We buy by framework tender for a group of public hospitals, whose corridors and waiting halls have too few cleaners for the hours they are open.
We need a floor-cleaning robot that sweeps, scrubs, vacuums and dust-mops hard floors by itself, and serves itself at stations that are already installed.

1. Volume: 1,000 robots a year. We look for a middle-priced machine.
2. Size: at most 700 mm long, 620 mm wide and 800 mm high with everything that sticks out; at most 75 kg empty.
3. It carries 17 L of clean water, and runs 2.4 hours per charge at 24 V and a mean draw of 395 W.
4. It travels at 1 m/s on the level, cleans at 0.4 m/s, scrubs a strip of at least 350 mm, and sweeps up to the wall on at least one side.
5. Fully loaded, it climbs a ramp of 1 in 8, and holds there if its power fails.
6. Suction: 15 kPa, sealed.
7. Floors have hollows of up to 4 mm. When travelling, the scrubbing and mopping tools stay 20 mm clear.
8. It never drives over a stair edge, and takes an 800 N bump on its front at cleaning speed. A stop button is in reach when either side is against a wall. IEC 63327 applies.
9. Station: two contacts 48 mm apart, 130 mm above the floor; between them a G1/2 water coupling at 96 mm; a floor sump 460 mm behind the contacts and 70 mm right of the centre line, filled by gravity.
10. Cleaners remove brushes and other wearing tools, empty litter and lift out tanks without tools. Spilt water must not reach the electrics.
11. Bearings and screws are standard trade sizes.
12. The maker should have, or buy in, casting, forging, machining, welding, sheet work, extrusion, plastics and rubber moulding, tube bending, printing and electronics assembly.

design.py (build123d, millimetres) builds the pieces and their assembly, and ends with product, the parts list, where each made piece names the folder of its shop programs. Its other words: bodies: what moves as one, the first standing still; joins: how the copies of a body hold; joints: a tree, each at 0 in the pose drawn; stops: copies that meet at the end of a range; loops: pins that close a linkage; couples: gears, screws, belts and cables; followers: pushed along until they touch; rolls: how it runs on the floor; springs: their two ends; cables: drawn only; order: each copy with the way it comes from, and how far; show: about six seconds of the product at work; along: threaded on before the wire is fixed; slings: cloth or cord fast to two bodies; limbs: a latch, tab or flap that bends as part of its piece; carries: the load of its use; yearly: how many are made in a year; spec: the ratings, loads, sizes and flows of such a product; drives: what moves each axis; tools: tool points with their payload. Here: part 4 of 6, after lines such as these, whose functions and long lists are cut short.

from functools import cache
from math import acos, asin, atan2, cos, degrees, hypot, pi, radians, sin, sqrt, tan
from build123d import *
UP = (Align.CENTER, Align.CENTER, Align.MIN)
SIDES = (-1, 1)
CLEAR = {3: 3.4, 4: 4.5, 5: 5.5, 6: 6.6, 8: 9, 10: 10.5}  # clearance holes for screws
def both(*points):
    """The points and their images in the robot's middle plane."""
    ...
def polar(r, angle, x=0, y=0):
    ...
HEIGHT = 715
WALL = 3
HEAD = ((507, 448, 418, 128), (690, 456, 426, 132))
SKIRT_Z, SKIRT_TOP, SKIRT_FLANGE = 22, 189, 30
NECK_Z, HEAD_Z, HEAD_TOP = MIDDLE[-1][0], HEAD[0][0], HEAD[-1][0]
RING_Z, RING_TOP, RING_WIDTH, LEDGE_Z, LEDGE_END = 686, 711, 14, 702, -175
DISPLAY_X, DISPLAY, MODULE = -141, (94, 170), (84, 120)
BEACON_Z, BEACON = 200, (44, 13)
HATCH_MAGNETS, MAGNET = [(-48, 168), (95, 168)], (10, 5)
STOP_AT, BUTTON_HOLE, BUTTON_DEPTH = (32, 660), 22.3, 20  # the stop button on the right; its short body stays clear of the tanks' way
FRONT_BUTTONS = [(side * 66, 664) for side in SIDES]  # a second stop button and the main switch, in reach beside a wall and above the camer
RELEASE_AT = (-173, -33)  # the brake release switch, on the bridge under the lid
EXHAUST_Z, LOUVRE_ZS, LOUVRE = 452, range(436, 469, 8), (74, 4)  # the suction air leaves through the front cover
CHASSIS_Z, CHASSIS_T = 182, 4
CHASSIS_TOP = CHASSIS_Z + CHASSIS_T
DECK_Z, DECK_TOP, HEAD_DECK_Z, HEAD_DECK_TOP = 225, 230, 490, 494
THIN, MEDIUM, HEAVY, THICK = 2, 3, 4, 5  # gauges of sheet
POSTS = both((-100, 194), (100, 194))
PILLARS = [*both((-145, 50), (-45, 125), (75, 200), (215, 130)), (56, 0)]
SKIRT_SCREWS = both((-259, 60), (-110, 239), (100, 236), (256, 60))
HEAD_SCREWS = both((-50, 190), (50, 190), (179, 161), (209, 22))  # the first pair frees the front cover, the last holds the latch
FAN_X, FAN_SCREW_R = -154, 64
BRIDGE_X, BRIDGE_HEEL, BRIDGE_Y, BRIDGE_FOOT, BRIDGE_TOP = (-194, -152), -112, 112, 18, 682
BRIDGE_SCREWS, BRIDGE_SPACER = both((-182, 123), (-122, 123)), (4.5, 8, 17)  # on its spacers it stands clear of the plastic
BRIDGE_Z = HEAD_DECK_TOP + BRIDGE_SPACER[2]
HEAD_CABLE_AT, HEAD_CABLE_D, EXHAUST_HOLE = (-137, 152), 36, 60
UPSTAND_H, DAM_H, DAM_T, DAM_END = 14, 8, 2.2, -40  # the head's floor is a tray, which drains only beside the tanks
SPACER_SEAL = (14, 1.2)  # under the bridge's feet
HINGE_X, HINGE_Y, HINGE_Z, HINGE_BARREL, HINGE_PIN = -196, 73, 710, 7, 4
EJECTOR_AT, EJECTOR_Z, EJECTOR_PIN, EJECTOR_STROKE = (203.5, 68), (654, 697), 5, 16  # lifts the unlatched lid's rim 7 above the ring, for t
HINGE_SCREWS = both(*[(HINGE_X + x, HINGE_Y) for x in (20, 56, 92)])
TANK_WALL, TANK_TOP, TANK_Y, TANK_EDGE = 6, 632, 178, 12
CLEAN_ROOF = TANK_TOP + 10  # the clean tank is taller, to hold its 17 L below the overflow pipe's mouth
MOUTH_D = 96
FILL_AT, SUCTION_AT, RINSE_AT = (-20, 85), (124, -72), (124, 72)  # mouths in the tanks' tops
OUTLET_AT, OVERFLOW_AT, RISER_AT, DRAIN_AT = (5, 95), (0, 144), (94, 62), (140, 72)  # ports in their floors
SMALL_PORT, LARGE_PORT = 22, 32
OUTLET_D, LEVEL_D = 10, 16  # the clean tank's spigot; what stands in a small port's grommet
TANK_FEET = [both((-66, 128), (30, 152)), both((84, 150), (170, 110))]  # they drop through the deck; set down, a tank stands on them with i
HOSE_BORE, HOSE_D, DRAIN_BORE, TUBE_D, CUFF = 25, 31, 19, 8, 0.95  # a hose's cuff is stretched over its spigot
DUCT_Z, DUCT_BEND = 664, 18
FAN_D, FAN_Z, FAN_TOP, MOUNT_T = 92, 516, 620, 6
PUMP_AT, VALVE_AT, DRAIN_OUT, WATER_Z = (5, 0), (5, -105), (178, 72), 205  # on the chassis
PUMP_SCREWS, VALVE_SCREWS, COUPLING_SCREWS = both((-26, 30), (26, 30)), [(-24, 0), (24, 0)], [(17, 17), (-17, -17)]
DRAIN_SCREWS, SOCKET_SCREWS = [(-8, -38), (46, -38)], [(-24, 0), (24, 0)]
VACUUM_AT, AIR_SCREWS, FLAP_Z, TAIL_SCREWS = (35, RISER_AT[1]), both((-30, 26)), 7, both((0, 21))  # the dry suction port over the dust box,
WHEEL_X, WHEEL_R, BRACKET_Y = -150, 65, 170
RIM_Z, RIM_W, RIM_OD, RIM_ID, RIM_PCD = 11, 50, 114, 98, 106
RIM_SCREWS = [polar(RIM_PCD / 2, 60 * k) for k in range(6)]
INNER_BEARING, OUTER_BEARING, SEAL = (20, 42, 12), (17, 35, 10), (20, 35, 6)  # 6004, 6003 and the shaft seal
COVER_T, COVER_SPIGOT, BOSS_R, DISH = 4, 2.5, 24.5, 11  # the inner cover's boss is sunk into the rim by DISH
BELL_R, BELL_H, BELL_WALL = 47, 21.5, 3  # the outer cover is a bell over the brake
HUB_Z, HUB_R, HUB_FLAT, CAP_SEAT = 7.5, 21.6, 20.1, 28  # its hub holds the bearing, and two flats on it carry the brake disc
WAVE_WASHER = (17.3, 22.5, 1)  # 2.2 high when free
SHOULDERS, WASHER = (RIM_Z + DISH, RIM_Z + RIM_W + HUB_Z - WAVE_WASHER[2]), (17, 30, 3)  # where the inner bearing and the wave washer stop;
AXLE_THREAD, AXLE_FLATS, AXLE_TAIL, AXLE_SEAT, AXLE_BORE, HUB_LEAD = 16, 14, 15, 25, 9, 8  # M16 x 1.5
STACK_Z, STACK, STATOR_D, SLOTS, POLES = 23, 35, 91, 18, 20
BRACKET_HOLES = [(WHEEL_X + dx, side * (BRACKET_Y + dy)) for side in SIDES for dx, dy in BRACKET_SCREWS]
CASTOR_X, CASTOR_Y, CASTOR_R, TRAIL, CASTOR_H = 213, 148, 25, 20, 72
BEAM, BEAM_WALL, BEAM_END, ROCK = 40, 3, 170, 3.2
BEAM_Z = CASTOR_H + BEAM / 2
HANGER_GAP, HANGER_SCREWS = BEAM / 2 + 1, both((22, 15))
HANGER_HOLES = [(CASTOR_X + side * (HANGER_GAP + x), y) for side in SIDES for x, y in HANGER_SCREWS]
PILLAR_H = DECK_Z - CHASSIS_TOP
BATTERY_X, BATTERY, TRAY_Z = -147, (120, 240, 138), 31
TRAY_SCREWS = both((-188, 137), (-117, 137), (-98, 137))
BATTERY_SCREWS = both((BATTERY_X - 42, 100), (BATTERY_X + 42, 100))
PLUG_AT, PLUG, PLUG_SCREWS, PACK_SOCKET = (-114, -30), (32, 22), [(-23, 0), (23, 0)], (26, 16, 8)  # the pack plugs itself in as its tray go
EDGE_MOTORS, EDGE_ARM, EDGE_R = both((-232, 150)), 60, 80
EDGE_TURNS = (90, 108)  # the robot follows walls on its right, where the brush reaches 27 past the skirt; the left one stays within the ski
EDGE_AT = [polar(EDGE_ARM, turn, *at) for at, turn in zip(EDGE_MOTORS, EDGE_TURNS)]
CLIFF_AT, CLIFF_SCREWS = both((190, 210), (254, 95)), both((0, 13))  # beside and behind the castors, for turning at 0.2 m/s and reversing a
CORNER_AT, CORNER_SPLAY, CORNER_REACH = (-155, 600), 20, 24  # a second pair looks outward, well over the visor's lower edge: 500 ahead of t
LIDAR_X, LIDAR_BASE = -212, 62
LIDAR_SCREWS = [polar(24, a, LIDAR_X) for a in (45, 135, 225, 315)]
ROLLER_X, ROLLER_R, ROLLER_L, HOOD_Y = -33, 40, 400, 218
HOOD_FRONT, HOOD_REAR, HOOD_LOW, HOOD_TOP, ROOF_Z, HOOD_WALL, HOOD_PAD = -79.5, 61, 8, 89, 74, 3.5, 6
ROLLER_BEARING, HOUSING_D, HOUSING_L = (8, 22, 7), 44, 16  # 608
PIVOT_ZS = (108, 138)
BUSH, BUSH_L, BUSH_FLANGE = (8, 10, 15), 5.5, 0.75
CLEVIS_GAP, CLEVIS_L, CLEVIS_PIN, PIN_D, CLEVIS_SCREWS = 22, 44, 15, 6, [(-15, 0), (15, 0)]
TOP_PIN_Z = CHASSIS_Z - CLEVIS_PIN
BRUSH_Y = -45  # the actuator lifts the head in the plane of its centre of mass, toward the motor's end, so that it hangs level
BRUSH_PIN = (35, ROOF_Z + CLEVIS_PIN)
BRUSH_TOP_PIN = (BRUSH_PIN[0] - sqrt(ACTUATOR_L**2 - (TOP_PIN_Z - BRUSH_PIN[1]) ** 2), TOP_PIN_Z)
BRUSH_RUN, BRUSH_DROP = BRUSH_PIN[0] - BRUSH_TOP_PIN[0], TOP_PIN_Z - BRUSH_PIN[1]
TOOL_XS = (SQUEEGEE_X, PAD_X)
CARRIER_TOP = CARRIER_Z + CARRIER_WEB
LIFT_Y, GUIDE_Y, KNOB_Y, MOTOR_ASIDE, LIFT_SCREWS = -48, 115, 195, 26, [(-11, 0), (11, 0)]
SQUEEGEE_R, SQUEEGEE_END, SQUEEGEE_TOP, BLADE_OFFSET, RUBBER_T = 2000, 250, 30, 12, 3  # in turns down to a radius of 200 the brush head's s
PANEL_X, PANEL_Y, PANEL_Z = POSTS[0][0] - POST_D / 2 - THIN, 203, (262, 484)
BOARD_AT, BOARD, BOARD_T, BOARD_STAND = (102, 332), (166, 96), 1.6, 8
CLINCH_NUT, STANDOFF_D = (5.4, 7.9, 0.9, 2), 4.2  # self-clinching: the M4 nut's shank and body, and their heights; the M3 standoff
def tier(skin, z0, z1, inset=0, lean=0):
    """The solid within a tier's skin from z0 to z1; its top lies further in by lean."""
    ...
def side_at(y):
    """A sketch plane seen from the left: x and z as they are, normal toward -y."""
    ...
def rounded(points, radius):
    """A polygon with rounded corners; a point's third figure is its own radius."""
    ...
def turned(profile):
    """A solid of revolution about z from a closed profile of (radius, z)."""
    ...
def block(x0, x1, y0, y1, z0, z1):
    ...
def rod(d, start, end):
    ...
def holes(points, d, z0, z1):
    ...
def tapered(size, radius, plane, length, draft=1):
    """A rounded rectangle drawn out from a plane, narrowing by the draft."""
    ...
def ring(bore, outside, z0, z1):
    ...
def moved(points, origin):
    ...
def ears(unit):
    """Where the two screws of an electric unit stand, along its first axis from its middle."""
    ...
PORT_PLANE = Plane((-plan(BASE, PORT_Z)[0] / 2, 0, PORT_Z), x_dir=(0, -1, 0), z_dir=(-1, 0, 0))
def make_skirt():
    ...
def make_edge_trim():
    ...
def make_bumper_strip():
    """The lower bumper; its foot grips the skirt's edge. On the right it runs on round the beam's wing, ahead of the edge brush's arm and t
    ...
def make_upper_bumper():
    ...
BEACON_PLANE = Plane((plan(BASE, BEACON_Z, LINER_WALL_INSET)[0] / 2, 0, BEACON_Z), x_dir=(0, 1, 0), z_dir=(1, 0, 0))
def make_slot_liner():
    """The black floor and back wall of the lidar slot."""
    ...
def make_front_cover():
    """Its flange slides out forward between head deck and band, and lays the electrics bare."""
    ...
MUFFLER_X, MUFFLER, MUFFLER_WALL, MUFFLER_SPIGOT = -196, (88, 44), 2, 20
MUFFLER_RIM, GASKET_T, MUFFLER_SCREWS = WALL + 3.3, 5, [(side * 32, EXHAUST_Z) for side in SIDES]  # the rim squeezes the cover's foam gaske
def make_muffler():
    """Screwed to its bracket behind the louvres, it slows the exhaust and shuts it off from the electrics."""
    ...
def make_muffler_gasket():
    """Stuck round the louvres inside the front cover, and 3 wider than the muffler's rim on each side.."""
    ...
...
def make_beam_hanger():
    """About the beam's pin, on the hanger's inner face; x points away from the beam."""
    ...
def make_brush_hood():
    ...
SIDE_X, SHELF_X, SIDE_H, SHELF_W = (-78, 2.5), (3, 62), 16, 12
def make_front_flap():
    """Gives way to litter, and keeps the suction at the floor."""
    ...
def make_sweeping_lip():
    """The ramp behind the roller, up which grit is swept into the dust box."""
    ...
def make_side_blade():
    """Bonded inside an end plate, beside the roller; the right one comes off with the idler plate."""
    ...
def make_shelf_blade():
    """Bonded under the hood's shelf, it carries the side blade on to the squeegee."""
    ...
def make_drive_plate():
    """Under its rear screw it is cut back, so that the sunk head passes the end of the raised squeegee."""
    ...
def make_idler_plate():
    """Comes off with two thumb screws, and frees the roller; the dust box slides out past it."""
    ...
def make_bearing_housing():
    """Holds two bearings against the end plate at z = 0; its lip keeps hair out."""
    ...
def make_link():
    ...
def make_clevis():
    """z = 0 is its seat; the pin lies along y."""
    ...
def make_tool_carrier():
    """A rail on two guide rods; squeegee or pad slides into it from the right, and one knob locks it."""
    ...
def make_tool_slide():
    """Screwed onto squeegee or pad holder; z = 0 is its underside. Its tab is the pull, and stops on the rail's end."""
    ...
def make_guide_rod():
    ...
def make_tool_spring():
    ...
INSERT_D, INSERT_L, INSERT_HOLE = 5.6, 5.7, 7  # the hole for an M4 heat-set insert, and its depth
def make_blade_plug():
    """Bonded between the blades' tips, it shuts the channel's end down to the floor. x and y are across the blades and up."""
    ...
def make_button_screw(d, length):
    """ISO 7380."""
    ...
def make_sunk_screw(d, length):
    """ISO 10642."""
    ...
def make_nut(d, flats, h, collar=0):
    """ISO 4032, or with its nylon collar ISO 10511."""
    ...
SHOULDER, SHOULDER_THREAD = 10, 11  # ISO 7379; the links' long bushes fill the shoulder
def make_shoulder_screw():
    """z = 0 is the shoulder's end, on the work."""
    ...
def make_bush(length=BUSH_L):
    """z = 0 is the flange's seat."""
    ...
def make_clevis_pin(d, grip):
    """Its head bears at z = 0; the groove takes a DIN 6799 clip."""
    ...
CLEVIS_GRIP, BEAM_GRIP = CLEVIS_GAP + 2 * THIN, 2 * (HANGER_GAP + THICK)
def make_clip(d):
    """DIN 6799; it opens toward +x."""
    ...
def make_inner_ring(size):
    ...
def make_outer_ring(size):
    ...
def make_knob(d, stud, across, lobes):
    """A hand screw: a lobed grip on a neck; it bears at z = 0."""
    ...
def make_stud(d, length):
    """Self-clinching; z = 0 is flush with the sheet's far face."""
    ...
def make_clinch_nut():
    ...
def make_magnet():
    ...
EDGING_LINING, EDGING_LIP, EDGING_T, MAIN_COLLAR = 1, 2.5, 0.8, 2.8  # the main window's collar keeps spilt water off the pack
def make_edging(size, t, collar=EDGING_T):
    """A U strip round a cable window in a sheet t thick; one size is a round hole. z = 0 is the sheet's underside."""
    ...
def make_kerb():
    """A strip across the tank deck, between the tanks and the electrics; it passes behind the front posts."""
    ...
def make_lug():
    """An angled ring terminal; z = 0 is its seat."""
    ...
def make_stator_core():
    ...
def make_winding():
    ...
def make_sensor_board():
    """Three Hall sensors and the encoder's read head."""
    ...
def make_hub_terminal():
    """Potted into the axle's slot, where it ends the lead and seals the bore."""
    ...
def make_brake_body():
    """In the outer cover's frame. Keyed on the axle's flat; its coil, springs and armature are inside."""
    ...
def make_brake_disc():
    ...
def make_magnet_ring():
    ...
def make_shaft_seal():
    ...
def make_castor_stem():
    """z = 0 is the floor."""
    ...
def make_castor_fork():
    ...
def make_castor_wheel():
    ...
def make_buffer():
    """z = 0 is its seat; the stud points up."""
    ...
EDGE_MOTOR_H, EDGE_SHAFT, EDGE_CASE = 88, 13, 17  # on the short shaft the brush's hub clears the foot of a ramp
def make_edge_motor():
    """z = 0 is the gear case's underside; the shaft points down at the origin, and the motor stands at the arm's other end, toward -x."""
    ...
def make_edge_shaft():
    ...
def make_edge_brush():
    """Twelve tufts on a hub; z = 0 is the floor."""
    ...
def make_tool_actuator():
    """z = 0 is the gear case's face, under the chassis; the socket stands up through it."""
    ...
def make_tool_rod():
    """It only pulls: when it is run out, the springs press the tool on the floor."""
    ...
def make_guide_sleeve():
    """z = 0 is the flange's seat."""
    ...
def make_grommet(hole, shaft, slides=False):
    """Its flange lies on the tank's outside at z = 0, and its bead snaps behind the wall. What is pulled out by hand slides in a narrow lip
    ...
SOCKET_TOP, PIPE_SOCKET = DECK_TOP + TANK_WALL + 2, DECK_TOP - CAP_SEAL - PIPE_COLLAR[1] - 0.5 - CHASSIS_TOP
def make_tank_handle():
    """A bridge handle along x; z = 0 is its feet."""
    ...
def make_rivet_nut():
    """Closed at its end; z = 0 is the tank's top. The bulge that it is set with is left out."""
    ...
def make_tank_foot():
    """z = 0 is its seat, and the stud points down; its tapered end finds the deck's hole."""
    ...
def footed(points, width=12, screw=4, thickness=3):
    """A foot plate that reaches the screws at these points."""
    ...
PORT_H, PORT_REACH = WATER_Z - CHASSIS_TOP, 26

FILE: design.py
def make_tank_coupling():
    """The clean tank stands on its spigot; one port leads to the pump, the other comes from the dock."""
    ports = [(0, -PORT_REACH, PORT_H), (-PORT_REACH, 0, PORT_H)]
    with BuildPart() as p:
        add(footed(COUPLING_SCREWS))
        add([rod(28, (0, 0, 0), (0, 0, 33)), rod(OUTLET_D, (0, 0, 33), (0, 0, SOCKET_TOP - CHASSIS_TOP)), *[rod(14, (0, 0, PORT_H), end) for end in ports]])
        add([rod(7, (0, 0, PORT_H - 5), (0, 0, 60)), *[rod(6, (0, 0, PORT_H), end) for end in ports]], mode=Mode.SUBTRACT)
    return p.part


PIPE_SEAT = RISER_Z - CHASSIS_TOP - 0.5


def pipe_bore():
    """The way through a hose tail under the chassis, up to the lip seal into which a tank's pipe slides."""
    r = HOSE_BORE / 2
    return turned([(0, -32), (r - 2, -32), (r - 2, PIPE_SEAT), (r + 0.05, PIPE_SEAT), (r + 0.05, PIPE_SOCKET - 2), (r + 2.5, PIPE_SOCKET), (0, PIPE_SOCKET)])


def pipe_tail(top):
    r = HOSE_BORE / 2
    return turned([(0, -32), (r - 0.5, -32), (r, -30), (r, 0), (r + 3.5, 0), (r + 3.5, top), (0, top)])


def make_riser_plug():
    """z = 0 is the pipe's end."""
    r = HOSE_BORE / 2
    return turned([(0, -5), (r - 2.5, -5), (r - 2.03, -4.5), (r - 2.03, 0), (r, 0), (r, 2), (0, 2)])


def make_overflow_socket():
    with BuildPart() as p:
        add(footed(SOCKET_SCREWS))
        add(pipe_tail(PIPE_SOCKET))
        add(pipe_bore(), mode=Mode.SUBTRACT)
    return p.part


DRY_X = VACUUM_AT[0] - RISER_AT[0]


def make_air_valve():
    """Joins the waste tank's riser to the squeegee's hose beneath it."""
    r, roof = HOSE_BORE / 2 - 2, PIPE_SEAT - 1
    with BuildPart() as p:
        add(footed(AIR_SCREWS))
        add([pipe_tail(PIPE_SOCKET), Pos(DRY_X, 0) * pipe_tail(roof + 3), block(DRY_X, 0, -16, 16, 0, roof + 3), block(14, 28, -30, 16, 0, roof)])
        add([pipe_bore(), rod(2 * r, (DRY_X, 0, -32), (DRY_X, 0, roof)), block(DRY_X, 0, -13, 13, FLAP_Z + r, roof)], mode=Mode.SUBTRACT)
        add(rod(4.06, (DRY_X - 14, 0, FLAP_Z), (24, 0, FLAP_Z)), mode=Mode.SUBTRACT)
    return p.part


def make_air_flaps():
    """Two butterflies at right angles on one spindle; the squeegee's stands open."""
    d = HOSE_BORE - 4.3
    with BuildPart() as p:
        add([rod(4, (DRY_X - 13.9, 0, FLAP_Z), (23.9, 0, FLAP_Z)), rod(d, (0, -0.75, FLAP_Z), (0, 0.75, FLAP_Z)), rod(d, (DRY_X, 0, FLAP_Z - 0.75), (DRY_X, 0, FLAP_Z + 0.75))])
    return p.part


TAIL_H, TAIL_FLANGE = 24, 3.5


def make_hose_tail():
    """z = 0 is its seat. The one on the brush hood has a screen that keeps litter in the dust box; that is left out."""
    r = HOSE_BORE / 2
    with BuildPart() as p:
        add(footed(TAIL_SCREWS, screw=3, thickness=TAIL_FLANGE))
        add(turned([(0, 0), (r + 3.5, 0), (r + 3.5, TAIL_FLANGE), (r, TAIL_FLANGE), (r, TAIL_H - 2), (r - 0.5, TAIL_H), (0, TAIL_H)]))
        add(rod(2 * r - 4, (0, 0, 0), (0, 0, TAIL_H)), mode=Mode.SUBTRACT)
    return p.part


PUMP_HALF, VALVE_HALF = 50, 26


def make_pump():
    with BuildPart() as p:
        add(footed(PUMP_SCREWS))
        add([block(-18, 18, 6, 40, 0, 35), rod(32, (0, -40, PORT_H - 1), (0, 6, PORT_H - 1)), rod(14, (0, -PUMP_HALF, PORT_H), (0, PUMP_HALF, PORT_H)), block(-26, -18, 10, 20, 24, 32)])
        add(rod(6, (0, -PUMP_HALF, PORT_H), (0, PUMP_HALF, PORT_H)), mode=Mode.SUBTRACT)
    return p.part


def make_water_valve():
    with BuildPart() as p:
        add(footed(VALVE_SCREWS))
        add([block(-15, 15, -14, 14, 0, 35), rod(14, (0, -VALVE_HALF, PORT_H), (0, VALVE_HALF, PORT_H)), block(-19, -15, 4, 13, 24, 32)])
        add(rod(6, (0, -VALVE_HALF, PORT_H), (0, VALVE_HALF, PORT_H)), mode=Mode.SUBTRACT)
    return p.part


def make_drain_valve():
    """Shut. The waste tank stands on its upper spigot; the lower one passes through the chassis, and drains into the workstation's sump."""
    out, top = DRAIN_OUT[0] - DRAIN_AT[0], SOCKET_TOP - CHASSIS_TOP
    with BuildPart() as p:
        with BuildSketch():
            add(rounded([(-16, -52), (out + 16, -52), (out + 16, 17), (-16, 17)], 5))
            add(pattern([(DRAIN_SCREWS, CLEAR[4])]), mode=Mode.SUBTRACT)
        extrude(amount=3)
        add([block(-15, out + 15, -16, 16, 3, 34), block(0, out, -50, -16, 3, 35), rod(DRAIN_BORE, (0, 0, 34), (0, 0, top)), rod(DRAIN_BORE, (out, 0, -28), (out, 0, 0))])
        add([rod(15, (0, 0, 10), (0, 0, top)), rod(14, (0, 0, 18), (out / 2 - 4, 0, 18)), rod(14, (out / 2 + 4, 0, 18), (out, 0, 18)), rod(15, (out, 0, -28), (out, 0, 26))], mode=Mode.SUBTRACT)
    return p.part


def make_hose(bore, length):
    """Smooth cuffs at its ends, ribs between them."""
    r, count = bore / 2, int((length - 50) / 12)
    ribs = [(r + depth, 25 + (length - 50) * (k + share) / count) for k in range(count) for depth, share in ((3, 0), (1.4, 0.5))]
    return turned([(r * CUFF, 0), (r + 3, 0), *ribs, (r + 3, length - 25), (r + 3, length), (r * CUFF, length)])


def make_hose_clip(d):
    """A band with a worm housing toward +x."""
    with BuildPart() as p:
        add(ring(d, d + 1.2, -4.5, 4.5))
        add(rod(7, (d / 2 + 3.8, -8, 0), (d / 2 + 3.8, 8, 0)))
    return p.part


def bent_hose(*corners):
    with BuildPart() as p:
        with BuildLine() as way:
            FilletPolyline(*corners, radius=DUCT_BEND)
        with BuildSketch(Plane(corners[0])):
            Circle(HOSE_D / 2)
            Circle(CUFF * HOSE_BORE / 2, mode=Mode.SUBTRACT)
        sweep(path=way.wire())
    return p.part


def make_air_duct():
    """From the fan, over the clean tank, to the filter's housing. That is pulled off the suction cap, and swung aside on the duct, to lift the tanks."""
    return bent_hose((FAN_X, 0, TANK_TOP), (FAN_X, 0, DUCT_Z), (*polar(BOWL_D / 2 + 3, BOWL_TURN, *SUCTION_AT), DUCT_Z))


def make_exhaust_hose():
    return bent_hose((FAN_X, 0, HEAD_DECK_Z - 2), (FAN_X, 0, EXHAUST_Z), (MUFFLER_X + 8, 0, EXHAUST_Z))


def cage(bore, d, z0, z1, collar):
    """A cup, open at z1, with upright slots that end at its collar."""
    with BuildPart() as p:
        add(turned([(0, z0), (d / 2, z0), (d / 2, z1), (bore / 2, z1), (bore / 2, z1 - collar), (d / 2 - 2, z1 - collar), (d / 2 - 2, z0 + 2), (0, z0 + 2)]))
        with Locations((0, 0, z0 + 6)):
            with PolarLocations(d / 2 - 1, 12):
                Box(6, 5, z1 - z0 - 6 - collar, align=UP, mode=Mode.SUBTRACT)
    return p.part


def make_float_cage():
    return cage(HOSE_BORE + 0.3, CAGE_D, *CAGE_Z, 5)


def make_float_ball():
    return Solid.make_sphere(20)


def make_filter_housing():
    """A dry bowl above the tank and behind its float valve; z = 0 is the suction cap's flange. Air enters by the grommet in its floor, and leaves by the tail along x."""
    r, floor, z, boss = BOWL_D / 2, BOWL_Z + BOWL_WALL, DUCT_Z - TANK_TOP - CAP_SEAL, FILTER[0] / 2
    with BuildPart() as p:
        add(turned([(LARGE_PORT / 2, BOWL_Z), (r - 3, BOWL_Z), (r - 3, CAP_WALL), (r, CAP_WALL), (r, BOWL_TOP), (r - BOWL_WALL, BOWL_TOP), (r - BOWL_WALL, floor), (boss, floor),
                    (boss, BOWL_Z + TANK_WALL), (LARGE_PORT / 2, BOWL_Z + TANK_WALL)]))
        add(rod(HOSE_BORE, (r - BOWL_WALL, 0, z), (r + BOWL_TAIL, 0, z)))
        add(rod(HOSE_BORE - 4, (r - 5, 0, z), (r + BOWL_TAIL, 0, z)), mode=Mode.SUBTRACT)
    return p.part


def make_filter_lid():
    """Holds the cartridge down; z = 0 is the bowl's rim. Its O-ring is left out."""
    r = BOWL_D / 2 - BOWL_WALL
    return turned([(0, 0), (r - 2, 0), (r - 2, -6), (r - 0.5, -6), (r, -5), (r, 0), (r + 5, 0), (r + 5, BOWL_WALL), (0, BOWL_WALL)])


def make_dust_filter():
    """Stands on the bowl's floor, and keeps dust and mist from the fan."""
    bore, d, h = FILTER
    with BuildPart() as p:
        add([ring(bore, d, 0, 3), rod(d, (0, 0, h - 3), (0, 0, h))])
        with Locations((0, 0, 3)):
            with PolarLocations((bore + d) / 4, 24):
                Box((d - bore) / 2 - 2, 1.2, h - 6, align=UP)
    return p.part


def make_screen():
    """Stands over the drain, mouth down; z = 0 is its mouth."""
    return cage(LARGE_PORT + 1, 48, -110, 0, 3)


def make_level_sensor(reach):
    return turned([(0, 10), (6, 10), (6, 4), (12, 4), (12, 0), (LEVEL_D / 2, 0), (LEVEL_D / 2, -14), (4, -18), (4, 22 - reach), (7, 22 - reach), (7, 4 - reach), (4, 4 - reach), (4, -reach), (0, -reach)])


FAN_TAIL, FAN_SOCKET_R, FAN_INLETS = 46, 20, [polar(21, a) for a in (150, 225, 300)]
FAN_SOCKETS = [(FAN_SOCKET_R, 0), (0, FAN_SOCKET_R)]
FOAM_ZS, FOAM_H = (11, 74), 19
FAN_STAGES, STAGE_Z, STAGE_PITCH = 3, 75, 10.4  # impellers in series on one shaft, with a fixed return guide between each two
IMPELLER_D, FAN_EYE, FAN_SHEET, VANES, VANE_H = 82, 28, 0.8, 9, 4
IMPELLER_ZS = [STAGE_Z + k * STAGE_PITCH for k in range(FAN_STAGES)]


def vaned_disc(bore, d):
    """An impeller or a return guide of the fan; z = 0 is its underside."""
    with BuildPart() as p:
        add(ring(bore, d, 0, FAN_SHEET))
        with Locations((0, 0, FAN_SHEET)):
            with PolarLocations((FAN_EYE + IMPELLER_D) / 4, VANES):
                Box((IMPELLER_D - FAN_EYE) / 2 - 0.2, FAN_SHEET, VANE_H, align=UP)
    return p.part


def make_fan_case():
    """z = 0 is its foot; the suction air comes in at the top and leaves below. The motor draws its own cooling air from the electrics bay through the foot, and blows it out through four struts."""
    r, h, s, top = FAN_D / 2, FAN_TOP - FAN_Z, HOSE_BORE / 2, SPIGOT_TOP - FAN_Z
    with BuildPart() as p:
        add(turned([(s - 2, -FAN_TAIL), (s, -FAN_TAIL), (s, 0), (r, 0), (r, h), (s, h), (s, top), (s - 2, top), (s - 2, h - 3), (r - 3, h - 3), (r - 3, 3), (s - 2, 3)]))
        add(turned([(0, 14), (28, 14), (28, h - 30), (4.03, h - 30), (4.03, h - 38), (11, h - 38), (11, 24), (0, 24)]))
        with Locations(*[(0, 0, z + STAGE_PITCH / 2) for z in IMPELLER_ZS[:-1]]):
            add(vaned_disc(FAN_EYE, FAN_D - WALL))
        with Locations((0, 0, COOLING_Z)):
            with PolarLocations(35.5, len(COOLING_ANGLES), COOLING_ANGLES[0]):
                Box(17, 9, 32)
                Box(26, 5, 28, mode=Mode.SUBTRACT)
        add(holes(FAN_INLETS, 13, 1, 16) + holes(FAN_SOCKETS, 6, -4, 0))
        add([*holes(FAN_INLETS, 10, 0, 22), ring(34, 51, 18, 64)], mode=Mode.SUBTRACT)
    return p.part


def make_fan_rotor():
    h, top = FAN_TOP - FAN_Z, IMPELLER_ZS[-1] + FAN_SHEET
    with BuildPart() as p:
        add(turned([(0, 24.1), (10.5, 24.1), (10.5, h - 38.1), (4, h - 38.1), (4, top), (0, top)]))
        with Locations(*[(0, 0, z) for z in IMPELLER_ZS]):
            add(vaned_disc(8, IMPELLER_D))
    return p.part


def make_spray_elbow():
    """Its stud points down from z = 0, its tube port along +y."""
    with BuildPart() as p:
        add([rod(8, (0, 0, -12), (0, 0, 0)), rod(12, (0, 0, 0), (0, 0, 16)), rod(13, (0, 0, 9), (0, 20, 9))])
        add([rod(5, (0, 0, -12), (0, 0, 11)), rod(4.8, (0, 0, 9), (0, 20, 9))], mode=Mode.SUBTRACT)
    return p.part


def make_water_inlet():
    with BuildPart() as p:
        add(turned([(3, -26), (7, -26), (7, -16), (INLET_D / 2, -16), (INLET_D / 2, 0), (14, 0), (14, 4), (9, 4), (6, -4), (3, -6)]))
    return p.part


# ================================================================ bought units: electrics
def make_battery():
    """z = 0 is its foot."""
    with BuildPart() as p:
        with BuildSketch():
            RectangleRounded(*BATTERY[:2], 8)
        extrude(amount=BATTERY[2])
        fillet(p.edges().group_by(Axis.Z)[-1], 3)
        add(holes(moved(BATTERY_SCREWS, (-BATTERY_X, 0)), 5, 0, 11), mode=Mode.SUBTRACT)
        add(tapered(PACK_SOCKET[:2], 3, Plane((PLUG_AT[0] - BATTERY_X, PLUG_AT[1], BATTERY[2])), PACK_SOCKET[2], 5))
    return p.part


PLUG_TOP = CHASSIS_TOP + 8


def make_battery_plug():
    """z = 0 is the chassis' top."""
    mouth = Plane.XY.offset(EDGE_Z + BATTERY[2] + 1 - CHASSIS_TOP)
    with BuildPart() as p:
        add(footed(PLUG_SCREWS))
        with BuildSketch(mouth):
            RectangleRounded(*PLUG, 5.5)
        extrude(amount=PLUG_TOP - CHASSIS_TOP - mouth.origin.Z)
        add(tapered((PACK_SOCKET[0] + 1.2, PACK_SOCKET[1] + 1.2), 3.6, mouth, PACK_SOCKET[2], 9), mode=Mode.SUBTRACT)  # 1 clear over the pack's socket, so that the tray's feet seat first
    return p.part


def make_unit(unit, fins=0):
    """A cased electric unit on two ears, with a strip of sockets on its face."""
    across, up, deep = unit[1]
    with BuildPart() as p:
        with BuildSketch():
            RectangleRounded(across + 24, 16, 4)
            add(pattern([(ears(unit), CLEAR[4])]), mode=Mode.SUBTRACT)
        extrude(amount=3)
        with BuildSketch():
            RectangleRounded(across, up, 3)
        extrude(amount=deep)
        add(block(3 - across / 2, across / 2 - 3, 6 - up / 2, 18 - up / 2, deep, deep + 4))
        if fins:
            with Locations((0, 24, deep)):
                with GridLocations((across - 16) / (fins - 1), 0, fins, 1):
                    Box(4, up, 12, mode=Mode.SUBTRACT)
    return p.part


def make_lidar():
    """With the front cover off it comes out forward through the slot.."""
    r = LIDAR_BASE / 2
    with BuildPart() as p:
        add(turned([(0, 0), (r, 0), (r, 11), (r - 4, 13), (r - 5, 26), (r - 4, 26), (r - 4, 32, 3), (0, 32)]))
        add(holes(moved(LIDAR_SCREWS, (-LIDAR_X, 0)), 3, 0, 8), mode=Mode.SUBTRACT)
    return p.part


def make_camera():
    """z = 0 is its back.."""
    with BuildPart() as p:
        with BuildSketch():
            SlotOverall(*CAMERA[:2])
        extrude(amount=CAMERA[2])
        add(holes(CAMERA_SCREWS, 3, 0, 7), mode=Mode.SUBTRACT)
        add(holes([(x, 0) for x in (-30, -8, 14, 30)], 9, CAMERA[2] - 1.5, CAMERA[2]), mode=Mode.SUBTRACT)
    return p.part


def make_cliff_sensor():
    """z = 0 is its seat.."""
    with BuildPart() as p:
        with BuildSketch():
            RectangleRounded(12, 34, 3)
            add(pattern([(CLIFF_SCREWS, CLEAR[3])]), mode=Mode.SUBTRACT)
        extrude(amount=-3)
        add(block(-6, 6, -8, 8, -18, 0))
        add(holes(both((0, 4)), 5, -18, -17), mode=Mode.SUBTRACT)
    return p.part


def make_drop_sensor():
    """z = 0 is its seat, and it looks along x.."""
    with BuildPart() as p:
        with BuildSketch():
            RectangleRounded(12, 34, 3)
            add(pattern([(CLIFF_SCREWS, CLEAR[3])]), mode=Mode.SUBTRACT)
        extrude(amount=3)
        add(block(-10, 10, -8, 8, 0, 12))
        add([rod(5, (9, y, 6), (10, y, 6)) for y in (-4, 4)], mode=Mode.SUBTRACT)
    return p.part


def make_rear_sensor():
    """The pale block in the slot at the back; its neck sits in the liner's notch. z points out of the liner."""
    with BuildPart() as p:
        with BuildSketch(Plane.XY.offset(0.3)):
            RectangleRounded(*BEACON, 2)
        extrude(amount=9)
        add([block(-17.9, 17.9, -4, 5, -3.4, 0.3), block(-21, 21, -6, 6, -16, -3.4)])
    return p.part


def make_display():
    """z = 0 is the face of its glass."""
    with BuildPart() as p:
        with BuildSketch():
            RectangleRounded(*DISPLAY, 6)
        extrude(amount=-2)
        with BuildSketch(Plane.XY.offset(-2)):
            RectangleRounded(*MODULE, 3)
        extrude(amount=-9)
    return p.part


def make_button(head):
    """A 22 mm panel switch."""
    top = [(14, 0), (14, 8), (20, 9), (20, 15), (12, 20), (0, 21)] if head == "mushroom" else [(13, 0), (13, 2), (10, 2), (10, 3.5), (0, 4)]
    return turned([(0, -BUTTON_DEPTH), (9.5, -BUTTON_DEPTH), (9.5, -12), (11, -12), (11, 0), *top])


HINGE_DROP = HINGE_Z - BRIDGE_TOP
LEAF_TOP, LEAF_T = HEIGHT - WALL - 1.5 - HINGE_Z, 4  # above the axis; the leaf lies under the display's ledge


def make_hinge_base():
    """About the hinge's axis. The leaf's heel stops on the bar between its arms.."""
    stop, r = HINGE_Z - LEDGE_Z + 1, HINGE_BARREL / 2 - 0.3
    with BuildPart() as p:
        with BuildSketch(Plane.XY.offset(-HINGE_DROP)):
            with Locations((16, 0)):
                RectangleRounded(24, 46, 3)
            add(pattern([(HINGE_FEET, CLEAR[4])]), mode=Mode.SUBTRACT)
        extrude(amount=3)
        for y in (-7.1, 11):
            with BuildSketch(side_at(y)):
                add(rounded([(stop, -HINGE_DROP), (stop + 9, -HINGE_DROP), (stop + 9, -9), (2, 1.5), (-1.5, -2.5), (stop, -9)], 0))
                Circle(r)
            extrude(amount=3.9)
        add([rod(HINGE_PIN, (0, -11, 0), (0, 11, 0)), block(LEAF_T - LEAF_TOP, stop + 5, -10, 10, -12, -6.5)])
    return p.part


def make_hinge_leaf():
    """Its knuckle is a spring band that grips the hardened pin."""
    low = LEAF_TOP - LEAF_T
    with BuildPart() as p:
        with BuildSketch(Plane.XZ):
            Circle(HINGE_BARREL / 2)
            add(rounded([(-11, low), (100, low), (100, LEAF_TOP), (-11, LEAF_TOP)], 0))
            Circle(HINGE_PIN / 2, mode=Mode.SUBTRACT)
        extrude(amount=7, both=True)
        add(holes([(x - HINGE_X, 0) for x, _ in HINGE_SCREWS[::2]], 3, low, LEAF_TOP), mode=Mode.SUBTRACT)
    return p.part


EJECTOR_TOP = EJECTOR_Z[1] - 4  # where the pin's collar stops


def make_ejector():
    """Its pad is bonded inside the head's rear wall, beside the latch, with two-part methacrylate, as the shut lid loads it all the time. The spring under the pin is left out."""
    (x, y), (z0, z1) = EJECTOR_AT, EJECTOR_Z
    with BuildPart() as p:
        add([rod(10, (x, y, z0), (x, y, z1)), block(x, x + 30, y - 2, y + 2, z0 + 4, z0 + 30), block(x + 18, x + 30, y - 12, y + 12, z0 + 2, z0 + 32)])
        add(tier(HEAD, HEAD_Z, HEIGHT, WALL + 0.05), mode=Mode.INTERSECT)
        add([rod(EJECTOR_PIN + 2.1, (x, y, z0 + 2), (x, y, EJECTOR_TOP)), rod(EJECTOR_PIN + 0.1, (x, y, EJECTOR_TOP), (x, y, z1))], mode=Mode.SUBTRACT)
    return p.part


def make_ejector_pin():
    """Pressed in by the shut lid.."""
    r, collar, top = EJECTOR_PIN / 2, EJECTOR_TOP - EJECTOR_STROKE, HEIGHT - WALL
    return turned([(0, collar - 4), (r + 1, collar - 4), (r + 1, collar), (r, collar), (r, top, 1.5), (0, top)])


# Where the leads pass the head's floor, from the middle of their hole, and their diameters.
RIGHT_LANES = {name: (polar(12, 250 - 35 * k), d) for k, (name, d) in enumerate((("light", 3), ("clean level", 2.5), ("waste level", 2.5), ("stop button", 4), ("main switch", 4), ("drop sensors", 2.5)))}
LEFT_LANES = {"camera": ((-11, 4), 4), "display": ((-8, -7), 4), "release": ((4, -8), 4)}


def make_gland(lanes):
    """A split rubber plug that seals round each lead."""
    r = HEAD_CABLE_D / 2
    with BuildPart() as p:
        add(turned([(0, -9), (r - 0.5, -9), (r + 0.4, -7), (r + 0.5, 0), (r + 3, 0), (r + 3, 3, 1.5), (0, 3)]))
        add([hole for at, d in lanes.values() for hole in holes([at], d + 0.1, -9, 3)], mode=Mode.SUBTRACT)
    return p.part


# ================================================================ places
FLIP = Rot(180, 0, 0)


def upright(points, z):
    return [Pos(x, y, z) for x, y in points]


def at_hood_ends(xs):
    return [Pos(sum(xs) / 2, side * HOOD_Y) * Rot(0, 0, -90 * side) for side in SIDES]


def hanging(points, z):
    return [Pos(x, y, z) * FLIP for x, y in points]


def on_tanks(clean, waste, z=0):
    """Places so far above the clean tank's top, and above the waste tank's."""
    return upright(clean, CLEAN_ROOF + z) + upright(waste, TANK_TOP + z)


def across(x, y, z, way):
    """A place whose z axis lies across the robot, toward way; its y axis points up."""
    return Location(Plane((x, y, z), x_dir=(-way, 0, 0), z_dir=(0, way, 0)))


def along(x, y, z, way):
    """A place whose z axis lies along the robot, toward way; its y axis points up."""
    return Location(Plane((x, y, z), x_dir=(0, way, 0), z_dir=(way, 0, 0)))


def on_hubs(z=0):
    return [Location(Plane((WHEEL_X, side * (BRACKET_Y + z), WHEEL_R), x_dir=(1, 0, 0), z_dir=(0, side, 0))) for side in SIDES]


def on_deck(unit):
    return Pos(*unit[0], DECK_TOP) * Rot(0, 0, 90)


def on_panel(unit):
    return along(PANEL_X, *unit[0], -1)


INNER_COVERS, OUTER_COVERS = [place * FLIP for place in on_hubs(RIM_Z)], on_hubs(RIM_Z + RIM_W)
INNER_BEARINGS, OUTER_BEARINGS = [place * Pos(0, 0, -DISH) for place in INNER_COVERS], [place * Pos(0, 0, HUB_Z) for place in OUTER_COVERS]
EDGE_DRIVES = [Pos(*at, EDGE_Z) * Rot(0, 0, turn) for at, turn in zip(EDGE_AT, EDGE_TURNS)]
STUD_HOLES = BRACKET_HOLES + HANGER_HOLES
BLADE_SEAT = BLADE_OFFSET + 3.95
JOURNAL_Y = HOOD_Y - 2 * ROLLER_BEARING[2]
HOUSINGS = [across(ROLLER_X, side * HOOD_Y, ROLLER_R, -side) for side in SIDES]
ROLLER_BEARINGS = [place * Pos(0, 0, k * ROLLER_BEARING[2]) for place in HOUSINGS for k in (0, 1)]
PLATE_Y = HOOD_Y + MEDIUM
LINKS = [(side, z) for side in SIDES for z in PIVOT_ZS]
CASTORS = both((CASTOR_X, CASTOR_Y))
BRUSH_TILT = degrees(atan2(BRUSH_RUN, BRUSH_DROP))
BRUSH_ACTUATOR = Pos(BRUSH_TOP_PIN[0], BRUSH_Y, TOP_PIN_Z) * Rot(0, -BRUSH_TILT, 0)
LIFTS = [(x, LIFT_Y) for x in TOOL_XS]
CLEVISES = [Pos(BRUSH_TOP_PIN[0], BRUSH_Y, CHASSIS_Z) * FLIP, Pos(BRUSH_PIN[0], BRUSH_Y, ROOF_Z)]
CLEVIS_PINS = [place * Pos(0, 0, CLEVIS_PIN) * Rot(90 * way, 0, 0) * Pos(0, 0, CLEVIS_GRIP / 2) for place, way in zip(CLEVISES, SIDES)]
BEAM_PIN = along(CASTOR_X + BEAM_GRIP / 2, 0, BEAM_Z, 1)
DOCK = on_skirt(PORT_PLANE)
LUGS = [DOCK * place * Rot(0, 0, 180) for place in hanging(TERMINALS, PANEL_T - TERMINAL_SLEEVE[2])]
HINGES = upright(both((HINGE_X, HINGE_Y)), HINGE_Z)
BUTTONS = [Location(head_face(*STOP_AT)), *[Location(visor_face(*at)) for at in FRONT_BUTTONS]]
RELEASE = Pos(*RELEASE_AT, BRIDGE_TOP)
CORNER_BRACKETS = [Pos(CORNER_AT[0], side * BRIDGE_Y, CORNER_AT[1]) * Rot(90 - 90 * side, 0, 0) for side in SIDES]
DROP_SEATS = [Location(leg) for leg in DROP_PLANES] + [place * Location(on_wing(side)) for place, side in zip(CORNER_BRACKETS, SIDES)]
HEAD_FLOOR, CAP_Z = HEAD_Z + WALL, TANK_TOP + CAP_SEAL
BOWL = Pos(*SUCTION_AT, CAP_Z) * Rot(0, 0, BOWL_TURN)
HOSE_CLIPS = [*[Pos(*at) * Rot(0, 0, 90) for at in ((*RISER_AT, CHASSIS_Z - 14), (FAN_X, 0, TANK_TOP + 7), (*VACUUM_AT, CHASSIS_Z - 14))],
              BOWL * Pos(BOWL_D / 2 + 10, 0, DUCT_Z - CAP_Z) * Rot(0, -90, 0), Pos(FAN_X, 0, HEAD_DECK_Z - 10) * Rot(0, 0, 180), Pos(MUFFLER_X + 14, 0, EXHAUST_Z) * Rot(0, 90, 0)]
HOSE_TAILS, HOSE_RISE, HOSE_TOP, DRAIN_Z = [(*RISER_AT, CARRIER_TOP), (*VACUUM_AT, ROOF_Z)], 6, CHASSIS_Z - 2, 40
WET_HOSE_Z, DRY_HOSE_Z = (z + HOSE_RISE for _, _, z in HOSE_TAILS)
ALL_TANK_FEET = TANK_FEET[0] + TANK_FEET[1]

if __name__ == "__main__":
    button, sunk = make_button_screw, make_sunk_screw
    bracket, axle, core, winding, sensor_board = make_wheel_bracket(), make_axle(), make_stator_core(), make_winding(), make_sensor_board()

    rim, tyre, magnets, hub_cap, seal = make_rim(), make_tyre(), make_magnet_ring(), make_hub_cap(), make_shaft_seal()
    inner_cover, outer_cover, washer, beam_sleeve = make_inner_cover(), make_outer_cover(), ring(*WASHER[:2], 0, WASHER[2]), make_beam_sleeve()
    fixed_inner, fixed_outer, floating_inner, floating_outer, roller_inner, roller_outer = (
        make(size) for size in (INNER_BEARING, OUTER_BEARING, ROLLER_BEARING) for make in (make_inner_ring, make_outer_ring))
    brake_body, brake_disc, hub_terminal, wave_washer = make_brake_body(), make_brake_disc(), make_hub_terminal(), ring(*WAVE_WASHER[:2], 0, WAVE_WASHER[2])
    encoder_ring, insert, button_nut = ring(52, 64, -6, 0), ring(4, INSERT_D, -INSERT_L, 0), ring(22, 29, -WALL - 5, -WALL)
    post, pillar, hanger, buffer, bush, shoulder_screw = make_post(), make_pillar(), make_beam_hanger(), make_buffer(), make_bush(), make_shoulder_screw()
    stem, fork, castor_wheel, cliff_sensor = make_castor_stem(), make_castor_fork(), make_castor_wheel(), make_cliff_sensor()
    edge_motor, edge_shaft, edge_brush, housing, link = make_edge_motor(), make_edge_shaft(), make_edge_brush(), make_bearing_housing(), make_link()
    clevis, pin, clip, tool_rod = make_clevis(), make_clevis_pin(PIN_D, CLEVIS_GRIP), make_clip(PIN_D), make_tool_rod()
    tool_actuator, carrier, guide_rod, sleeve, spring = make_tool_actuator(), make_tool_carrier(), make_guide_rod(), make_guide_sleeve(), make_tool_spring()
    thumb_screw, star_knob, fan_mount = make_knob(5, 14, 16, 12), make_knob(6, 10, 32, 6), make_fan_mount()
    mouth_seal, small_grommet, large_grommet = make_grommet(MOUTH_D, CAP_PLUG + 0.4, slides=True), make_grommet(SMALL_PORT, LEVEL_D), make_grommet(LARGE_PORT, HOSE_BORE)
    handle, rivet_nut, hose_tail, tool_slide, blade_plug = make_tank_handle(), make_rivet_nut(), make_hose_tail(), make_tool_slide(), make_blade_plug()
    edge_bracket, drop_sensor, lug, fan_foam = make_edge_bracket(), make_drop_sensor(), make_lug(), ring(FAN_D, FAN_D + 8, 0, FOAM_H)
    standoff, clinch_nut, chassis_stud, magnet, lock_nut = ring(3, STANDOFF_D, 0, THIN + BOARD_STAND), make_clinch_nut(), make_stud(6, 18), make_magnet(), make_nut(6, 10, 5.2, 1.8)
    plate, hinge_base, hinge_leaf, spacer = make_charging_plate(), make_hinge_base(), make_hinge_leaf(), ring(*BRIDGE_SPACER[:2], 0, BRIDGE_SPACER[2])
    side_edging, small_edging = make_edging(SIDE_WINDOWS[0][1], CHASSIS_T), make_edging(SMALL_WINDOWS[0][1], CHASSIS_T)
    deck_edging, head_edging = make_edging(DECK_WINDOWS[0][1], THICK), make_edging((HEAD_CABLE_D,), HEAVY)
    strut, corner_bracket, stop_button, flat_switch = make_bumper_strut(), make_corner_bracket(), make_button("mushroom"), make_button("flat")
    side_blade, shelf_blade = make_side_blade(), make_shelf_blade()
    link_bush, link_nut = make_bush(SHOULDER - 0.5), make_nut(6, 10, 5.2)
    tank_foot, hose_clip, spacer_seal, pipe_collar = make_tank_foot(), make_hose_clip(HOSE_D), ring(BRIDGE_SPACER[1], SPACER_SEAL[0], 0, SPACER_SEAL[1]), ring(HOSE_BORE + 0.06, PIPE_COLLAR[0], -PIPE_COLLAR[1], 0)
    assembly = Compound(children=[
        Location() * make_chassis(),  # Chassis-1
        *[place * chassis_stud for place in hanging(STUD_HOLES, CHASSIS_TOP)],  # Chassis stud
        Pos(*MAIN_WINDOW[0], CHASSIS_Z) * make_edging(MAIN_WINDOW[1], CHASSIS_T, MAIN_COLLAR),  # Main edging-1
        *[Pos(*at, CHASSIS_Z) * side_edging for at, _ in SIDE_WINDOWS],  # Side edging
        *[Pos(*at, CHASSIS_Z) * small_edging for at, _ in SMALL_WINDOWS],  # Small edging
        Location() * make_skirt(),  # Skirt-1
        Location() * make_edge_trim(),  # Edge trim-1
        Location() * make_bumper_strip(),  # Bumper strip-1
        Location() * make_upper_bumper(),  # Upper bumper-1
        Location() * make_bumper_beam(),  # Bumper beam-1
        *[Location(side_at(side * (BRACKET_Y + HEAVY / 2) + HEAVY / 2)) * strut for side in SIDES],  # Bumper strut
        *[across(x, side * (BRACKET_Y + HEAVY), z, side) * button(6, 20) for side in SIDES for x, z in STRUT_SCREWS],  # Strut screw
        *[across(x, side * (BRACKET_Y - THICK), z, -side) * lock_nut for side in SIDES for x, z in STRUT_SCREWS],  # Strut nut
        Location() * make_slot_liner(),  # Slot liner-1
        *[place * button(4, 10) for place in upright(SKIRT_SCREWS, SKIRT_TOP + WALL)],  # Skirt screw
        Location() * make_service_hatch(),  # Service hatch-1
        *[across(x, MAGNET_Y, z, 1) * magnet for x, z in HATCH_MAGNETS],  # Hatch magnet
        DOCK * make_dock_panel(),  # Dock panel-1
        *[DOCK * place * plate for place in upright(PLATES_AT, PANEL_T)],  # Charging plate
        *[DOCK * place * sunk(3, 10) for place in upright(PLATE_FIXINGS, PANEL_T + MEDIUM)],  # Plate screw
        *[DOCK * place * sunk(3, 12) for place in upright(TERMINALS, PANEL_T + MEDIUM)],  # Terminal screw
        *[place * ring(*TERMINAL_SLEEVE[:2], -TERMINAL_SLEEVE[2], 0) for place in LUGS],  # Terminal sleeve
        *[place * lug for place in LUGS],  # Charging lug
        *[place * make_nut(3, 5.5, 2.4, 1.6) for place in [DOCK * seat for seat in hanging(PLATE_FIXINGS, 0)] + [seat * Pos(0, 0, LUG_T) for seat in LUGS]],  # Plate nut
        DOCK * Pos(*INLET_AT, PANEL_T) * make_water_inlet(),  # Water inlet-1
        DOCK * Pos(*INLET_AT, 0) * FLIP * make_nut(INLET_D, 26, 6),  # Inlet nut-1
        Location(BEACON_PLANE) * make_rear_sensor(),  # Rear sensor-1
        Location() * make_front_cover(),  # Front cover-1
        Location() * make_muffler(),  # Muffler-1
        Location() * make_muffler_gasket(),  # Muffler gasket-1
        Location() * make_muffler_bracket(),  # Muffler bracket-1
        *[place * button(4, 6) for place in hanging(MOUNTING_SCREWS, HEAD_DECK_Z - MEDIUM) + [along(MUFFLER_X, y, z, -1) for y, z in MUFFLER_SCREWS]],  # Muffler screw
        Location() * make_rear_cover(),  # Rear cover-1
        Location() * make_left_grip(),  # Left grip-1
        Location() * make_right_grip(),  # Right grip-1
        Location() * make_neck_band(),  # Neck band-1
        Location() * make_head_shell(),  # Head shell-1
        *[place * button(4, 20) for place in upright(HEAD_SCREWS[:-2], HEAD_FLOOR)],  # Head screw
        Location() * make_visor(),  # Visor-1
        Location() * make_light_ring(),  # Light ring-1
        Location() * make_led_strip(),  # LED strip-1
        Location() * make_lid(),  # Lid-1
        Pos(DISPLAY_X, 0, HEIGHT) * make_display(),  # Display-1
        Location() * make_latch(),  # Latch-1
        *[place * button(4, 25) for place in upright(HEAD_SCREWS[-2:], HEAD_FLOOR + 4)],  # Latch screw
        Location(STOP_PLANE) * make_latch_stop(),  # Latch stop-1
        Location() * make_ejector(),  # Ejector-1
        Pos(*EJECTOR_AT) * make_ejector_pin(),  # Ejector pin-1
        *[place * stop_button for place in BUTTONS[:2]],  # Stop button
        BUTTONS[2] * flat_switch,  # Main switch-1
        RELEASE * flat_switch,  # Release switch-1
        *[place * button_nut for place in BUTTONS + [RELEASE * Pos(0, 0, WALL - HEAVY)]],  # Button nut
        Pos(*both(HEAD_CABLE_AT)[0], HEAD_FLOOR + UPSTAND_H) * make_gland(LEFT_LANES),  # Left gland-1
        Pos(*HEAD_CABLE_AT, HEAD_FLOOR + UPSTAND_H) * make_gland(RIGHT_LANES),  # Right gland-1
        *[place * spacer_seal for place in upright(BRIDGE_SCREWS, HEAD_FLOOR)],  # Spacer seal
        *[place * spacer for place in upright(BRIDGE_SCREWS, HEAD_DECK_TOP)],  # Bridge spacer
        Location() * make_bridge(),  # Bridge-1
        *[place * button(4, 25) for place in upright(BRIDGE_SCREWS, BRIDGE_Z + HEAVY)],  # Bridge screw
        Location(CAMERA_PLANE) * make_camera(),  # Camera-1
        *[Location(CAMERA_PLANE) * place * button(3, 8) for place in hanging(CAMERA_SCREWS, -HEAVY)],  # Camera screw
        *[place * corner_bracket for place in CORNER_BRACKETS],  # Corner bracket
        *[across(x, side * (BRIDGE_Y + THIN), z, side) * button(3, 6) for side in SIDES for x, z in CORNER_HOLES],  # Corner screw
        *[seat * drop_sensor for seat in DROP_SEATS],  # Drop sensor
        *[seat * place * button(3, 6) for seat in DROP_SEATS for place in upright(CLIFF_SCREWS, 3)],  # Drop sensor screw
        *[place * hinge_base for place in HINGES],  # Hinge base
        *[place * hinge_leaf for place in HINGES],  # Hinge leaf
        *[hinge * place * button(4, 8) for hinge in HINGES for place in upright(HINGE_FEET, 3 - HINGE_DROP)],  # Hinge screw
        *[place * sunk(3, 6) for place in upright(HINGE_SCREWS, HEIGHT - 2)],  # Lid screw

        *[place * pillar for place in upright(PILLARS, CHASSIS_TOP) + hanging(BUFFERS, CHASSIS_Z)],  # Pillar
        *[place * button(5, 14) for place in hanging(PILLARS, CHASSIS_Z) + upright(BUFFERS, CHASSIS_TOP)],  # Pillar screw
        Location() * make_tank_deck(),  # Tank deck-1
        *[Pos(*at, DECK_Z) * deck_edging for at, _ in DECK_WINDOWS],  # Deck edging
        Pos(0, 0, DECK_TOP) * make_kerb(),  # Kerb-1
        *[place * sunk(5, 16) for place in upright(PILLARS, DECK_TOP)],  # Deck screw
        *[place * post for place in upright(POSTS, DECK_TOP)],  # Post
        *[place * button(6, 16) for place in hanging(POSTS, DECK_Z)],  # Post foot screw
        *[place * sunk(6, 16) for place in upright(POSTS, HEAD_DECK_TOP)],  # Post head screw
        Location() * make_head_deck(),  # Head deck-1
        *[place * head_edging for place in upright(both(HEAD_CABLE_AT), HEAD_DECK_Z)],  # Head edging

        *[Pos(WHEEL_X, side * BRACKET_Y, WHEEL_R) * Rot(0, 0, 90 - 90 * side) * bracket for side in SIDES],  # Wheel bracket
        *[place * lock_nut for place in hanging(BRACKET_HOLES, CHASSIS_Z - THICK)],  # Bracket nut
        *[place * axle for place in on_hubs()],  # Axle
        *[place * washer for place in on_hubs()],  # Axle washer
        *[place * FLIP * make_nut(AXLE_THREAD, 24, 8) for place in on_hubs(-THICK)],  # Axle nut
        *[place * hub_terminal for place in on_hubs()],  # Hub terminal
        *[place * core for place in on_hubs()],  # Stator core
        *[place * winding for place in on_hubs()],  # Stator winding
        *[place * sensor_board for place in on_hubs()],  # Hall board
        *[place * brake_body for place in OUTER_COVERS],  # Brake
        *[place * brake_disc for place in OUTER_COVERS],  # Brake disc
        *[place * rim for place in on_hubs(RIM_Z + RIM_W / 2)],  # Rim
        *[place * tyre for place in on_hubs(RIM_Z + RIM_W / 2)],  # Tyre
        *[place * magnets for place in on_hubs(STACK_Z + STACK / 2)],  # Magnet ring
        *[place * inner_cover for place in INNER_COVERS],  # Inner cover
        *[place * outer_cover for place in OUTER_COVERS],  # Outer cover
        *[cover * place * sunk(3, 10) for pair in zip(INNER_COVERS, OUTER_COVERS) for cover in pair for place in upright(RIM_SCREWS, COVER_T)],  # Hub screw
        *[place * fixed_inner for place in INNER_BEARINGS],  # Fixed bearing inner
        *[place * fixed_outer for place in INNER_BEARINGS],  # Fixed bearing outer
        *[place * floating_inner for place in OUTER_BEARINGS],  # Floating bearing inner
        *[place * floating_outer for place in OUTER_BEARINGS],  # Floating bearing outer
        *[place * wave_washer for place in on_hubs(SHOULDERS[1])],  # Wave washer
        *[place * Pos(0, 0, SEAL_Z) * seal for place in INNER_COVERS],  # Shaft seal
        *[place * encoder_ring for place in INNER_COVERS],  # Encoder ring
        *[place * Pos(0, 0, BELL_H) * hub_cap for place in OUTER_COVERS],  # Hub cap

        Pos(CASTOR_X, 0, BEAM_Z) * make_castor_beam(),  # Castor beam-1
        *[place * beam_sleeve for place in upright(CASTORS, CASTOR_H + BEAM_WALL)],  # Beam sleeve
        *[Pos(CASTOR_X + side * HANGER_GAP, 0, BEAM_Z) * Rot(0, 0, 90 - 90 * side) * hanger for side in SIDES],  # Beam hanger
        *[place * lock_nut for place in hanging(HANGER_HOLES, CHASSIS_Z - THICK)],  # Hanger nut
        *[along(CASTOR_X + side * BEAM / 2, 0, BEAM_Z, side) * bush for side in SIDES],  # Beam bush
        BEAM_PIN * make_clevis_pin(BUSH[0], BEAM_GRIP),  # Beam pin-1
        BEAM_PIN * Pos(0, 0, -BEAM_GRIP - 0.92) * Rot(0, 0, 90) * make_clip(BUSH[0]),  # Beam clip-1
        *[place * buffer for place in upright(BUFFERS, CHASSIS_Z - PILLAR_H)],  # Buffer
        *[place * stem for place in upright(CASTORS, 0)],  # Castor stem
        *[place * fork for place in upright(CASTORS, 0)],  # Castor fork
        *[across(x + TRAIL, y, CASTOR_R, 1) * castor_wheel for x, y in CASTORS],  # Castor wheel
        *[place * make_nut(10, 16, 8.4, 3) for place in upright(CASTORS, CASTOR_H + BEAM)],  # Castor nut

        Location() * make_battery_tray(),  # Battery tray-1
        *[place * button(4, 8) for place in hanging(TRAY_SCREWS, CHASSIS_Z - MEDIUM)],  # Tray screw
        Pos(BATTERY_X, 0, EDGE_Z) * make_battery(),  # Battery-1
        *[place * button(5, 10) for place in hanging(BATTERY_SCREWS, TRAY_Z)],  # Battery screw
        Pos(*PLUG_AT, CHASSIS_TOP) * make_battery_plug(),  # Battery plug-1
        *[place * button(4, 8) for place in upright(PLUG_HOLES, CHASSIS_TOP + 3)],  # Plug screw
        *[place * edge_bracket for place in upright(EDGE_MOTORS, 0)],  # Edge bracket
        *[place * sunk(5, 8) for place in upright(EDGE_HOLES, CHASSIS_TOP)],  # Edge bracket screw
        *[place * edge_motor for place in EDGE_DRIVES],  # Edge motor
        *[place * edge_shaft for place in upright(EDGE_AT, EDGE_Z)],  # Edge motor shaft
        *[place * button(3, 10) for at, turn in zip(EDGE_MOTORS, EDGE_TURNS) for place in hanging(moved(edge_screws(turn), at), EDGE_Z - HEAVY)],  # Edge motor screw
        *[place * edge_brush for place in upright(EDGE_AT, 0)],  # Edge brush
        *[place * button(3, 8) for place in hanging(EDGE_AT, EDGE_Z - EDGE_SHAFT - 3)],  # Edge brush screw
        Pos(LIDAR_X, 0, CHASSIS_TOP) * make_lidar(),  # Lidar-1
        *[place * button(3, 10) for place in hanging(LIDAR_SCREWS, CHASSIS_Z)],  # Lidar screw
        *[place * cliff_sensor for place in upright(CLIFF_AT, CHASSIS_Z)],  # Cliff sensor
        *[place * button(3, 6) for place in hanging(CLIFF_HOLES, CHASSIS_Z - 3)],  # Cliff screw

        Location() * make_brush_hood(),  # Brush hood-1
        Location() * make_front_flap(),  # Front flap-1
        Location() * make_sweeping_lip(),  # Sweeping lip-1
        *[place * side_blade for place in at_hood_ends(SIDE_X)],  # Side blade
        *[place * shelf_blade for place in at_hood_ends(SHELF_X)],  # Shelf blade
        Location(side_at(-HOOD_Y)) * make_drive_plate(),  # Drive plate-1
        Location(side_at(PLATE_Y)) * make_idler_plate(),  # Idler plate-1
